**Hand-over note: wound stator for a 12 V blower motor**

The customer builds brushless motors for vehicle ventilation blowers. They make the rotor, housing and inverter, and want to buy the wound stator. They varnish it and fit the leads themselves. They need 50,000 a year. It is a mid-priced product: cost matters, but a burnt motor in the field costs them more.

**What it must do**
- Give at least 350 W at the shaft at 9,000 rpm, continuously, from a three-phase inverter on 12 V DC.
- Run in a fan-cooled housing, with insulation to thermal class B (130 °C).

**What it must fit**
- Rotor: 79 mm diameter, 8 magnet poles, about 0.55 T peak in the air gap. They want 0.5 mm of air all round, with the stator bore to H8.
- Housing: aluminium, shrunk onto a stator outside diameter of 120 mm h8, with 0.18 to 0.27 mm interference. Friction alone takes the torque, hot or cold.
- The housing stops the stator on a shoulder 1 mm wide, at the end away from the leads. That ring of the end face must be bare and flat.

**Limits**
- Length over everything, wire included: 55 mm.
- Mass: 1.1 kg.

**Connections**
- Three connection points, all at one end, with at least 100 mm of loose wire at each for their stripping and crimping machine. Until they are crimped, the wires may stand out past the 120 mm diameter.
- No joints inside the winding. Vibration has broken soldered joints for them before. Joints made in their own crimps are fine.

Processes, materials and suppliers are ours to choose.

## Design

**What the blower asks of the winding**

At 9,000 rpm (942 rad/s), 350 W is 0.37 N m. Iron loss, bearings and windage come off before the shaft, so I design for 420 W across the air gap, or 0.45 N m. Eight poles at 9,000 rpm give 600 Hz. The other loads are the housing's squeeze and the pull of the wire during winding, which I set at 35 N a wire.

**1. Twelve teeth, one coil on each**

Nine teeth would use the magnets better, but they pull an 8-pole rotor to one side. Twenty-four slots with overlapping coils need long end turns, which cost length and copper. Twelve teeth at 30° balance the pull, with a winding factor of 0.866.

**2. Stack and turns, settled together**

- Flux per tooth: 0.55 T × 20.9 mm tooth pitch × 21 mm stack × 0.83 (mean of the sine over a tooth) = 0.20 mWb.
- Three turns a tooth and four teeth in series make 12 turns a phase: 4.44 × 600 × 12 × 0.20 mWb = 6.4 V rms.
- The inverter can give about 12/√2 = 8.5 V. Four turns on the same stack would use all of it and leave nothing for losses. On a 16 mm stack they would give about 6.4 V again and save steel, but with about 16% more wire in the coils, and the loss that goes with it.
- Two turns need a 31.5 mm stack for the same voltage. That makes about 1.25 kg and 56.5 mm, and breaks both limits.

So the stack is 21 mm, with three turns. The phase current is 420 / (3 × 6.4) = 22 A.

**3. Delta, from two unbroken wires**

A star winding would need 12/√3 = 6.9 turns a phase, or 1.7 a tooth, plus a neutral joint. Delta gives whole turns. The end of each phase runs straight into the start of the next, and the loop between them is the terminal. Two wires in hand go round all the teeth three times, which gives six parallel strands and no inner joint.

**4. Six thin strands instead of one thick wire**

The wire is 0.9 mm copper with grade 2 enamel, 1.0 mm overall. Each strand carries 22/6 = 3.7 A, or 5.8 A/mm². One wire of equal area would be 2.2 mm thick, too stiff for a 3 mm needle.

**5. A one-piece core, wound through its slot openings**

Separate teeth could be wound fuller, but their seams would lie in the ring that the housing squeezes and would put the bore's roundness at risk. I keep the ring whole.

- Slot openings are 4.3 mm. With 0.25 mm of film on each side, the 3 mm needle has 3.8 mm.
- Tooth stems are 7 mm: 0.20 mWb / (7 × 21 mm × 0.97 steel) = 1.4 T.
- The yoke is 9 mm behind the slots. That is more than the flux needs, but it seats the insulators' walls and takes their peg holes and a key groove.
- The steel is M270-35A in 0.35 mm coated sheets, which limits eddy currents at 600 Hz.

**6. Keeping wire off steel**

Insulation moulded through the slots would be thicker than film and narrow the openings for the needle. I line each slot with 0.25 mm polyester film and put a moulded insulator on each end of the core.

- The insulators' saddles are 8 mm wide over the 7 mm teeth, with 1.5 mm corner radii. The wire bends on plastic and runs 0.25 mm clear of the film.
- The saddle plate overhangs each slot as a ledge, 1.7 mm from the steel. The 24 mm liners are trapped between the ledges with 0.4 mm of end play.
- The rim is 117 mm at its widest, which leaves a 1.5 mm land. At 118 mm the housing's shoulder would have no clearance. The 0.5 mm takes up the housing's tighter bore, up to 0.14 mm a side, and the scatter of the moulding.
- The material is PBT-GF30 V0, flame-retardant because it carries live wire.

**7. Nine levels of crossing wire**

Coils of one phase sit three teeth apart, so their crossovers pass behind two outer walls of the upper insulator. The needle can only lay wire over wire that is already there. Each phase of each pass therefore gets its own level: nine levels, 1.1 mm apart, from 5 to 13.8 mm above the steel. The upper walls are 17 mm high. The lower end has no crossovers, so its walls are 8 mm, just above the coils.

**How each piece is made at 50,000 a year**

- **Core:** about 60 sheets each, so some three million sheets a year. This pays for a progressive die that also interlocks the stack. It asks for one outline throughout and rounded slot corners. Steam-blueing slows rust on the cut edges.
- **Insulators:** injection moulded in two plates, parted at the ledges, with no slides. Draft runs both ways from there, except on the pegs and beside the needle's way: 0.75° to 1.25° above and 5° below, where the flare also finds the liners' ends.
- **Slot liners:** blanked from film strip on a steel-rule die, then formed hot over a mandrel.
- **Winding:** needle winder, with a ring of pins that shapes the terminal loops. Its cycle time, and so the number of winders for the yearly volume, is still to be worked out.
- **Bought in:** coated steel strip, enamelled wire, film and moulding compound. There are no fasteners.

**Order of assembly**

1. Stamp, stack and blue the core; check bore, outside and height.
2. Press on the lower insulator. Its three pegs measure 3.08 mm over crush ribs and go into 3 mm holes.
3. Pinch the twelve liners and push them down to the lower ledges.
4. Press on the upper insulator.
5. Key the core in the winding nest by its groove. Each rim has three notches at 120°, so one always clears the key.
6. Wind three passes through all three phases, laying crossovers and loops on the way. The coils bind both insulators to the core.
7. Lead both wires once more round the pins of loop U, cut them, lift the stator off the pins and test it.

**Check against the brief**

| Target | Verdict |
|---|---|
| 350 W at the shaft, 9,000 rpm, 12 V | To be tested; 420 W across the air gap by calculation |
| Class B, 130 °C | Materials chosen for it, with the film as the limit; temperature to be tested |
| 0.5 mm air gap, bore H8 | Drawn to it: (80 − 79) / 2 = 0.5 mm, plastic 0.4 mm and film 0.5 mm behind the bore. H8 (0 to +0.046 mm) is to be measured on the core, and again after the housing is shrunk on |
| Outside 120 mm h8 | Drawn at 120 mm; 0 to −0.054 mm to be confirmed on the blued stack |
| Grip by friction, hot or cold | To be tested hot; 110 K of heating, to 130 °C, takes (23 − 12) × 10⁻⁶ × 120 × 110 = 0.145 mm from at least 0.18 mm. The torque that the rest holds has to be worked out with the housing's wall thickness. Cold tightens the grip |
| Bare land, 1 mm | Met: 1.5 mm at the rim's widest, 0.5 mm more than the shoulder. The 3.5 mm key groove breaks the ring at one place |
| Length 55 mm | Met: 8 + 21 + 17 = 46 mm, to the top of the upper walls |
| Mass 1.1 kg | Met: 0.91 kg |
| Three connections at one end, 100 mm of loose wire | Met: about 135 mm or more in each loop, and about 160 mm in each of the two finish tails, from the first pin of loop U to the cut. Led towards V and cut at 125 mm, the tails would have only about 60 mm left once turned back to U |
| No inner joints | Met: both wires run unbroken from start tail to finish tail |
| Mid-range cost | Not costed; tools, materials and winding time must be priced before release |

**Trade-offs and open risks**

- Copper fills only about 16.5% of the slot (36 × 0.64 / 139 mm²). A fourth pass would fit in the slots, but its crossovers would reach 17.1 mm, above the walls.
- The two finish tails lie along loop U as loose ends and belong in its crimp. If they are left out, one phase lacks two of its six strands. The two start tails belong there too, and their surplus, which runs past loop W, must be trimmed off before crimping. That makes eight wires at U against six at V and W; the customer has yet to confirm that their crimp takes them.
- Up to twelve crossovers press on one wall. If all kept their full pull, 12 × 35 N × 1.1 = 460 N would act about 6.5 mm above the wall's root and bend it at roughly 100 N/mm². The copper relaxes, but creep of the hot wall has to be tested. I don't accept this one yet: at 130 °C the plastic couldn't carry that stress for long, so if the wall leans, it must be thickened or the pull reduced.
- Wires of different phases touch where they cross. Sound grade 2 enamel withstands kilovolts, against 12 V here; the test after winding has to find any scrapes.

design.py (build123d, millimetres) builds the pieces and their assembly, and ends with product, the parts list, where each made piece names the folder of its shop programs. Its other words: joins: how the copies of a body hold; order: each copy with the way it comes from, and how far; part_of: the larger machine; in_place: wound, tied or threaded where it sits; yearly: how many are made in a year; spec: the ratings, loads, sizes and flows of such a product; harnesses: wires and cables with their ends, holds and runs, cut to length.

FILE: design.py
"""Wound stator of a brushless motor: 12 teeth for 8 poles, in delta, as it comes off the needle winder."""
from math import cos, radians, sin, tan

from build123d import *


TEETH, PHASES = 12, 3
PITCH = 360 / TEETH
FIRST_TOOTH = 81

# Core
CORE_D = 120  # ISO 286 h8; an aluminium housing is shrunk on 0.18 to 0.27 tight, so that it grips when hot
BORE_D = 80  # ISO 286 H8; 0.5 of air round a 79 mm rotor of 8 poles and 0.55 T
STACK = 21
SHEET = 0.35
STEM = 7
SLOT_FRONT = 42.6  # back of the shoes, measured along the slot
SLOT_BACK = 50.3  # inside of the yoke, measured along the tooth
SLOT_OPENING = 4.3
SLOT_CORNER_R, SLOT_BACK_R, SHOE_TIP_R = 0.75, 30, 0.5
KEY_W, KEY_DEPTH, KEY_ANGLE = 3.5, 3, 8 * PITCH  # the key of the winding nest indexes the steel by this groove
PEGS, PEG_CIRCLE, PEG_ANGLE, PEG_HOLE = 3, 110, 2 * PITCH, 3  # the insulators are pressed into these holes

# Slot liners: their lips turn round the shoe tips toward the bore, and the needle runs between them
FILM = 0.25
LINER_PROUD = 1.5  # creepage past each end of the steel
LINER_LENGTH = STACK + 2 * LINER_PROUD
LIP_END = BORE_D / 2 + 0.5
NEEDLE_WAY = SLOT_OPENING - 2 * FILM  # for a needle 3 wide

# End insulators; heights are from the steel
RIM_D = 117  # 0.5 clear of the housing's shoulder, which is 1 wide
PLATE, PLATE_DRAFT, SADDLE_R = 3.5, 1, 1.5
LEDGE = 0.5  # the plate overhangs each slot: it carries the wire clear of steel and film, and traps the liner
LEDGE_H = LINER_PROUD + 0.2  # the liner's end play takes up the scatter of the stack
LINER_PLAY, LEAD_IN = 0.15, 5  # the rebate under the ledge flares to find the liner's end
SADDLE_W = STEM + 2 * LEDGE
PARTING = Plane.XY.offset(LEDGE_H)  # draft runs both ways from the ledges
FLANGE_R, FLANGE_T, FLANGE_W, FLANGE_H, FLANGE_DRAFT = 41.5, 2.2, 17.4, 8, 0.75
WALL_R, WALL_T, WALL_W, WALL_H, WALL_DRAFT = 52.4, 3.2, 18, 17, 1.25
LOWER_WALL_H = FLANGE_H  # no crossovers at this end
GUIDE_CORNER_R, EDGE_R = 1, 0.5
NOTCHES, NOTCH_W, NOTCH_DEPTH, NOTCH_FLANK, NOTCH_R = 3, 5, 3.5, 18, 1.2
PEG_D, PEG_H, PEG_TIP_D, PEG_TAPER = PEG_HOLE - 0.3, 5, 2.2, 20
RIBS, RIB_W, OVER_RIBS = 6, 0.4, PEG_HOLE + 0.08  # crush ribs on each peg

# Coils: two wires in hand go three times round all the teeth, which gives six parallel strands
WIRE_BARE, WIRE_D = 0.9, 1.0  # IEC 60317 grade 2 enamelled copper
IN_HAND, PASSES, TURNS = 2, 3, 3
STRANDS = IN_HAND * PASSES
COIL_R, COIL_BUILD = 46.7, PASSES * WIRE_D
LAYER_WIRES = TURNS * IN_HAND  # neighbouring wires merge into one solid
SUPPLY_VOLTS, PHASE_VOLTS, PHASE_AMPS, HERTZ = 12, 6.4, 22, 600  # at 9000 rpm, with 1.4 T in the teeth
PHASE_COILS = TEETH // PHASES
# Winding order, clockwise: every third tooth within a phase; the phases start 120 degrees apart
COIL_ANGLES = [FIRST_TOOTH - PITCH * (PHASE_COILS * phase + PHASES * n) for phase in range(PHASES) for n in range(PHASE_COILS)]
COILS = [f"Coil-{n + 1}" for n in range(TEETH)]
INSULATORS = ["Upper insulator-1", "Lower insulator-1"]

CORE_BOTTOM = LOWER_WALL_H
CORE_TOP = CORE_BOTTOM + STACK

# Where each pass meets its coil, from the coil's middle: (along the tooth, across it, above the steel).
# The first two passes really go on into the inner layers; here all end on the coil's surface
ARRIVALS = ((0.7, 6, 4), (0.3, 4.5, 5.5), (-0.2, 1, 6))
DEPARTURES = ((-2.5, -4.5, 5.5), (-2.5, -1, 6), (-2.5, 3, 6))

# Each phase of each pass is laid one level above the last, so the needle only ever crosses over wire that is there
FIRST_LEVEL, LEVEL_PITCH = 5, 1.1
KNEE = 0.4  # share of the way from coil to wall after which a lead is on its level
WALL_EDGE = 20  # degrees from a tooth to the near edge of the next tooth's wall
PAIR_GAP = 1.4

# The three loops are the delta's terminals: the motor builder strips each and crimps it to an inverter lead.
# Both finish tails go into the crimp of U, or phase C lacks two strands. The fuse belongs to the inverter.
# Each loop has five corners left by the winder's pins, given as (radius, angle) of its first and its last pass.
TERMINALS = "UVW"
LOOP_CORNERS = (
    (((70, 248), (72, 251)), ((68, 219), (73, 220)), ((66, 191), (74, 194)), ((65, 161), (70, 163)), ((65, 132), (68, 128))),
    (((64, 129), (68, 126)), ((62, 100), (65, 97)), ((63, 65), (67, 67)), ((66, 36), (71, 31)), ((67, 6), (72, 4))),
    (((67, 6), (73, 4)), ((66, 336), (70, 334)), ((64, 306), (70, 309)), ((67, 277), (72, 281)), ((70, 246), (73, 244))),
)

# Start tails, as (x, y, height above the steel): a free end, a curl from the anchor post, and a way to loop U.
CURL_R = 3.6
FREE_ENDS = (
    ((59, 94, 10), (59, 88, 10), (55.5, 86, 10), (55.5, 79, 10), (66, 63, 9), (69, 50, 7), (71, 47.5, 6.5), (74, 47.5, 6.5)),
    ((102, 93, 10), (100, 83, 10), (90, 65, 8), (89.5, 61, 7), (90.5, 58.5, 6.5)),
)
CURL_AXES = (((76, 49.5, 10), (78, 48.5, 10)), ((93, 57, 10), (93, 54, 10)))
START_LEVEL = FIRST_LEVEL - LEVEL_PITCH
START_WAYS = (
    ((80, 50.5, 6.5), (83, 50.5, 6.5), (85, 48, 7), (88, 39, 7.5), (98, 29, 8), (98, 22, 8), (86, 10, 5),
     (76.5, -7, START_LEVEL), (63, -30, START_LEVEL), (40, -55.5, START_LEVEL), (11, -69.5, START_LEVEL)),
    ((95.5, 53, 6.5), (96.5, 50.5, 6.5), (95.5, 48, 7), (91, 45, 9), (87.5, 40, 10), (86, 26, 10), (78, 6.5, 8),
     (74, -7, 6), (63.5, -30.5, FIRST_LEVEL), (41, -57, START_LEVEL), (11, -71, START_LEVEL)),
)



def slot_corners(inset=0):
    """A slot that lies along x: shoe, tooth root, middle of the yoke, tooth root, shoe."""
    half = radians(PITCH / 2)
    side, front, back = STEM / 2 + inset, SLOT_FRONT + inset, SLOT_BACK - inset
    shoe_y = front * tan(half) - side / cos(half)
    root_x, root_y = back * cos(half) + side * sin(half), back * sin(half) - side * cos(half)
    return [(front, -shoe_y), (root_x, -root_y), (back / cos(half), 0), (root_x, root_y), (front, shoe_y)]


def slot_outline(inset=0):
    with BuildSketch() as slot:
        Polygon(*slot_corners(inset), align=None)
        fillet(slot.vertices().sort_by(Axis.X)[:-1], SLOT_CORNER_R - inset)
        fillet(slot.vertices().sort_by(Axis.X)[-1], SLOT_BACK_R - inset)
    return slot.sketch


def open_slot(inset=0):
    """The slot with its opening to the bore."""
    outline = slot_outline(inset)
    with BuildSketch() as slot:
        add(outline)
        Rectangle(COIL_R, max(SLOT_OPENING - 2 * inset, NEEDLE_WAY), align=(Align.MIN, Align.CENTER))
        fillet(slot.vertices().sort_by_distance((SLOT_FRONT, 0))[:2], SHOE_TIP_R + inset)
    return slot.sketch


def make_core():
    slot = open_slot()
    with BuildPart() as core:
        with BuildSketch():
            Circle(CORE_D / 2)
            Circle(BORE_D / 2, mode=Mode.SUBTRACT)
            with PolarLocations(0, TEETH, PITCH / 2):
                add(slot, mode=Mode.SUBTRACT)
            with PolarLocations(PEG_CIRCLE / 2, PEGS, PEG_ANGLE):
                Circle(PEG_HOLE / 2, mode=Mode.SUBTRACT)
            with PolarLocations(CORE_D / 2, 1, KEY_ANGLE):
                SlotOverall(2 * KEY_DEPTH, KEY_W, mode=Mode.SUBTRACT)
        extrude(amount=STACK)
    return core.part


def make_slot_liner():
    outside, inside = open_slot(), open_slot(FILM)
    with BuildPart() as liner:
        with BuildSketch():
            add(outside)
            add(inside, mode=Mode.SUBTRACT)
            split(bisect_by=Plane.YZ.offset(LIP_END))
        extrude(amount=LINER_LENGTH)
    return liner.part


def coil_guide(radius, thickness, width, height, draft_angle):
    """A curved, drafted wall across the tooth, rounded wherever wire can touch it."""
    with BuildPart() as guide:
        with BuildSketch(PARTING) as foot:
            Circle(radius + thickness / 2)
            Circle(radius - thickness / 2, mode=Mode.SUBTRACT)
            Rectangle(width, RIM_D, align=(Align.CENTER, Align.MIN), mode=Mode.INTERSECT)
            fillet(foot.vertices(), GUIDE_CORNER_R)
        extrude(amount=height - LEDGE_H)
        draft(guide.faces().sort_by(Axis.Z)[1:-1], PARTING, draft_angle)
        fillet(guide.edges().group_by(Axis.Z)[-1], EDGE_R)
    return guide.part.rotate(Axis.Z, -90)


def ribbed_peg():
    with BuildPart() as peg:
        with BuildSketch():
            Circle(PEG_D / 2)
            with PolarLocations(PEG_D / 2, RIBS):
                Rectangle(PEG_D / 2, RIB_W)
            Circle(OVER_RIBS / 2, mode=Mode.INTERSECT)
        extrude(amount=-PEG_H)
        Cone(PEG_TIP_D / 2, PEG_TIP_D / 2 + PEG_H * tan(radians(PEG_TAPER)), PEG_H,
             align=(Align.CENTER, Align.CENTER, Align.MAX), mode=Mode.INTERSECT)
    return peg.part


def end_insulator(wall_height):
    flange = coil_guide(FLANGE_R, FLANGE_T, FLANGE_W, FLANGE_H, FLANGE_DRAFT)
    wall = coil_guide(WALL_R, WALL_T, WALL_W, wall_height, WALL_DRAFT)
    window, needle_way, rebate, peg = slot_outline(LEDGE), open_slot(LEDGE), open_slot(-LINER_PLAY), ribbed_peg()
    with BuildSketch() as rim:
        Circle(RIM_D / 2)
        with PolarLocations(RIM_D / 2 - NOTCH_DEPTH / 2, NOTCHES):  # one clears the nest's key, whichever way the pegs go in
            Trapezoid(NOTCH_W, NOTCH_DEPTH, 90 - NOTCH_FLANK, rotation=90, mode=Mode.SUBTRACT)
        fillet(rim.vertices(), NOTCH_R)
    with BuildPart() as insulator:
        with BuildSketch(PARTING):  # the plate; the saddles lie between its windows
            add(rim.sketch)
            with PolarLocations(0, TEETH, PITCH / 2):
                add(window, mode=Mode.SUBTRACT)
        extrude(amount=PLATE - LEDGE_H)
        draft(insulator.faces().sort_by(Axis.Z)[1:-1], PARTING, PLATE_DRAFT)
        fillet(insulator.faces().sort_by(Axis.Z)[-1].inner_wires().edges(), SADDLE_R)
        fillet(insulator.faces().sort_by(Axis.Z)[-1].outer_wire().edges(), EDGE_R)
        with BuildSketch():
            Circle(FLANGE_R)
            with PolarLocations(0, TEETH, PITCH / 2):
                add(needle_way)
        extrude(amount=FLANGE_H, mode=Mode.SUBTRACT)
        with PolarLocations(0, TEETH):
            add(wall)
        fillet(insulator.edges(Select.NEW), EDGE_R)  # wall roots
        with PolarLocations(0, TEETH):
            add(flange)
        with BuildPart() as foot:  # lies on the steel, between the liners' ends
            with BuildSketch(PARTING):
                add(rim.sketch)
                Circle(FLANGE_R - FLANGE_T / 2, mode=Mode.SUBTRACT)
                with PolarLocations(0, TEETH, PITCH / 2):
                    add(rebate, mode=Mode.SUBTRACT)
            extrude(amount=-LEDGE_H)
            draft(foot.faces().sort_by(Axis.Z)[1:-1], PARTING, -LEAD_IN)
        with PolarLocations(PEG_CIRCLE / 2, PEGS, PEG_ANGLE):
            add(peg)
    return insulator.part


def make_upper_insulator():
    return end_insulator(WALL_H)


def make_lower_insulator():
    return end_insulator(LOWER_WALL_H)


def make_coil():
    """One layer a pass, each three turns of two wires, round the two saddles of a tooth along x."""
    with BuildSketch(Plane.YZ) as eye:
        RectangleRounded(SADDLE_W, STACK + 2 * PLATE, SADDLE_R)
    with BuildPart() as coil:
        with BuildSketch(), Locations((0, SADDLE_W / 2)):
            Rectangle((LAYER_WIRES - 1) * WIRE_D, COIL_BUILD - WIRE_D / 3, align=(Align.CENTER, Align.MIN))
            with Locations((0, COIL_BUILD / 2)), GridLocations(WIRE_D, 0, LAYER_WIRES, 1):
                SlotOverall(COIL_BUILD, WIRE_D, rotation=90)
        sweep(path=eye.sketch.face().outer_wire())
    return coil.part


def point(x, y, height, angle=0):
    """A point above the steel, turned about the motor's axis."""
    return Vector(x, y, CORE_TOP + height).rotate(Axis.Z, angle)


def level(coil, strand):
    return FIRST_LEVEL + LEVEL_PITCH * (strand // IN_HAND * PHASES + coil // PHASE_COILS)


def in_pair(strand, radius, angle, height):
    """The second wire in hand lies outside the first."""
    return point(radius + strand % IN_HAND * PAIR_GAP, 0, height, angle)


def on_coil(coil, strand, table):
    x, y, height = table[strand // IN_HAND]
    return point(COIL_R + x + strand % IN_HAND * WIRE_D, y, height, COIL_ANGLES[coil])


def behind_wall(coil, strand, turn):
    return in_pair(strand, WALL_R + (WALL_T + WIRE_D) / 2, COIL_ANGLES[coil] + turn, level(coil, strand))


def lead(coil, strand, table, turn):
    """From a coil up to its level, and across the gap to the edge of the next wall."""
    start, edge = on_coil(coil, strand, table), behind_wall(coil, strand, turn)
    knee = start + (edge - start) * KNEE
    return [start, Vector(knee.X, knee.Y, edge.Z), edge]


def leaving(coil, strand):
    return lead(coil, strand, DEPARTURES, -WALL_EDGE)


def arriving(coil, strand):
    return lead(coil, strand, ARRIVALS, WALL_EDGE)[::-1]


def wire(name, net, first_coil, last_coil, path):
    """A stretch of the unbroken winding wire, laid in place by the needle; without a coil, that end is free."""
    def end(coil, at, toward):
        # "open" is a cut end that is not yet connected; "lead" is the coil's own wire, with no joint
        kind = {"by": "open"} if coil is None else {"by": "lead", "on": COILS[coil]}
        return {**kind, "at": at, "out": (toward - at).normalized()}

    length = round(sum((b - a).length for a, b in zip(path, path[1:])))
    return {
        "name": f"{net} {name}",
        "ends": {"a": end(first_coil, path[0], path[1]), "b": end(last_coil, path[-1], path[-2])},
        "runs": [{"via": ["a", length, *path[1:-1], "b"], "dressed": True}],
        "cables": [{"kind": "1x0.64 red enamelled copper wire", "d": WIRE_D, "from": "a", "to": "b",
                    "cores": [[net, "1", "1", "red", round(PHASE_AMPS / STRANDS, 1)]]}],
    }


def crossover(coil, strand, steps=10):
    """From a coil, behind two walls, to the next coil of its phase."""
    phase, place = divmod(coil, PHASE_COILS)
    turn = (PHASES * PITCH - 2 * WALL_EDGE) / steps
    way = [behind_wall(coil, strand, -WALL_EDGE - n * turn) for n in range(1, steps)]
    path = leaving(coil, strand) + way + arriving(coil + 1, strand)
    return wire(f"crossover {strand + 1}", f"{'ABC'[phase]}{place + 1}", coil, coil + 1, path)


def round_the_pins(phase, strand):
    """Through the corners of a loop, still on the level of the phase before, and up to the first coil of a phase."""
    coil, way = phase * PHASE_COILS, []
    for corner in LOOP_CORNERS[phase]:
        first, last = (in_pair(strand, radius, angle, level(coil, strand) - LEVEL_PITCH) for radius, angle in corner)
        way.append(first + (last - first) * (strand // IN_HAND) / (PASSES - 1))
    return way + (arriving(coil, strand) if strand < STRANDS else [])  # after the last pass the wires are cut here


def terminal_loop(phase, strand):
    """From the end of a phase to the start of the next: one corner of the delta. Loop U begins the next pass."""
    coil = (phase + 1) * PHASE_COILS - 1
    new_pass, following = divmod(phase + 1, PHASES)
    next_strand = strand + new_pass * IN_HAND
    if next_strand >= STRANDS:
        return finish_tail(coil, strand)
    path = leaving(coil, strand) + round_the_pins(following, next_strand)
    return wire(f"loop {next_strand + 1}", TERMINALS[following], coil, following * PHASE_COILS, path)


def start_tail(strand, steps=8):
    a, b = (point(*place) for place in CURL_AXES[strand])
    post = Axis((0, 0, 0), b - a)
    curl = [a + (b - a) * n / steps + Vector(0, 0, -CURL_R).rotate(post, 360 * n / steps) for n in range(steps + 1)]
    free_end, way = ([point(*place) for place in table[strand]] for table in (FREE_ENDS, START_WAYS))
    return wire(f"start tail {strand + 1}", TERMINALS[0], None, 0, free_end + curl + way + round_the_pins(0, strand))


def finish_tail(coil, strand):
    """Once more round the pins of loop U, one step outside its last pass."""
    path = leaving(coil, strand) + round_the_pins(0, strand + IN_HAND)
    return wire(f"finish tail {strand % IN_HAND + 1}", TERMINALS[0], coil, None, path)


if __name__ == "__main__":
    core, liner, coil = make_core(), make_slot_liner(), make_coil()
    upper, lower = make_upper_insulator(), make_lower_insulator()
    assembly = Compound(children=[
        Location((0, 0, CORE_BOTTOM), FIRST_TOOTH) * core,  # Core-1
        Location((0, 0, CORE_TOP), FIRST_TOOTH) * upper,  # Upper insulator-1
        Location((0, 0, CORE_BOTTOM), FIRST_TOOTH) * Rot(180, 0, 0) * lower,  # Lower insulator-1
        *[Location((0, 0, CORE_BOTTOM - LEDGE_H), angle + PITCH / 2) * liner for angle in COIL_ANGLES],  # Slot liner
        *[Rot(0, 0, angle) * Pos(COIL_R, 0, CORE_BOTTOM + STACK / 2) * coil for angle in COIL_ANGLES],  # Coil
    ])

product = {
    "name": "Wound 12-tooth BLDC stator",
    "yearly": 50000,
    "part_of": "brushless DC motor",
    "pieces": {
        "Core": {"folder": "core", "material": "electrical steel M270-35A", "finish": "blackened steel"},  # steam-blued
        "Upper insulator": {"folder": "upper_insulator", "material": "PBT-GF30 V0", "finish": "white plastic"},
        "Lower insulator": {"folder": "lower_insulator", "material": "PBT-GF30 V0", "finish": "white plastic"},
        "Slot liner": {"folder": "slot_liner", "material": "polyester film", "finish": "#a4a8a4 plastic"},  # milky and translucent
        "Coil": {"folder": "coil", "material": "copper winding", "finish": "red enamel"},
    },
    "joins": [
        *[[insulator, "Core-1", "press"] for insulator in INSULATORS],
        *[[coil, insulator, "linked"] for coil in COILS for insulator in INSULATORS],
    ],
    "order": [
        {"put": ["Core-1"]},
        {"put": ["Lower insulator-1"], "from": [0, 0, -1], "travel": 20},
        {"put": [f"Slot liner-{n + 1}" for n in range(TEETH)], "from": [0, 0, 1], "travel": 30},  # down to the ledges; pinched to go in, they spring open
        {"put": ["Upper insulator-1"], "from": [0, 0, 1], "travel": 20},
        {"put": COILS, "in_place": "wound"},  # really tooth by tooth in three passes, with crossovers and loops laid on the way
    ],
    # Two unbroken wires make all coils and all these stretches; none is cut to length or dressed by hand
    "harnesses": [
        *[start_tail(strand) for strand in range(IN_HAND)],
        *[crossover(n, strand) for n in range(TEETH) if (n + 1) % PHASE_COILS for strand in range(STRANDS)],
        *[terminal_loop(phase, strand) for phase in range(PHASES) for strand in range(STRANDS)],
    ],
    "spec": {
        "volts": SUPPLY_VOLTS,  # DC, before the inverter
        "watts": round(PHASES * PHASE_VOLTS * PHASE_AMPS, -1),  # across the air gap, once varnished and in a fan-cooled housing
        "grams": 910,
        "mates": [["Core-1", f"stator outside {CORE_D} h8"], ["Core-1", f"stator bore {BORE_D} H8"]],
    },
}
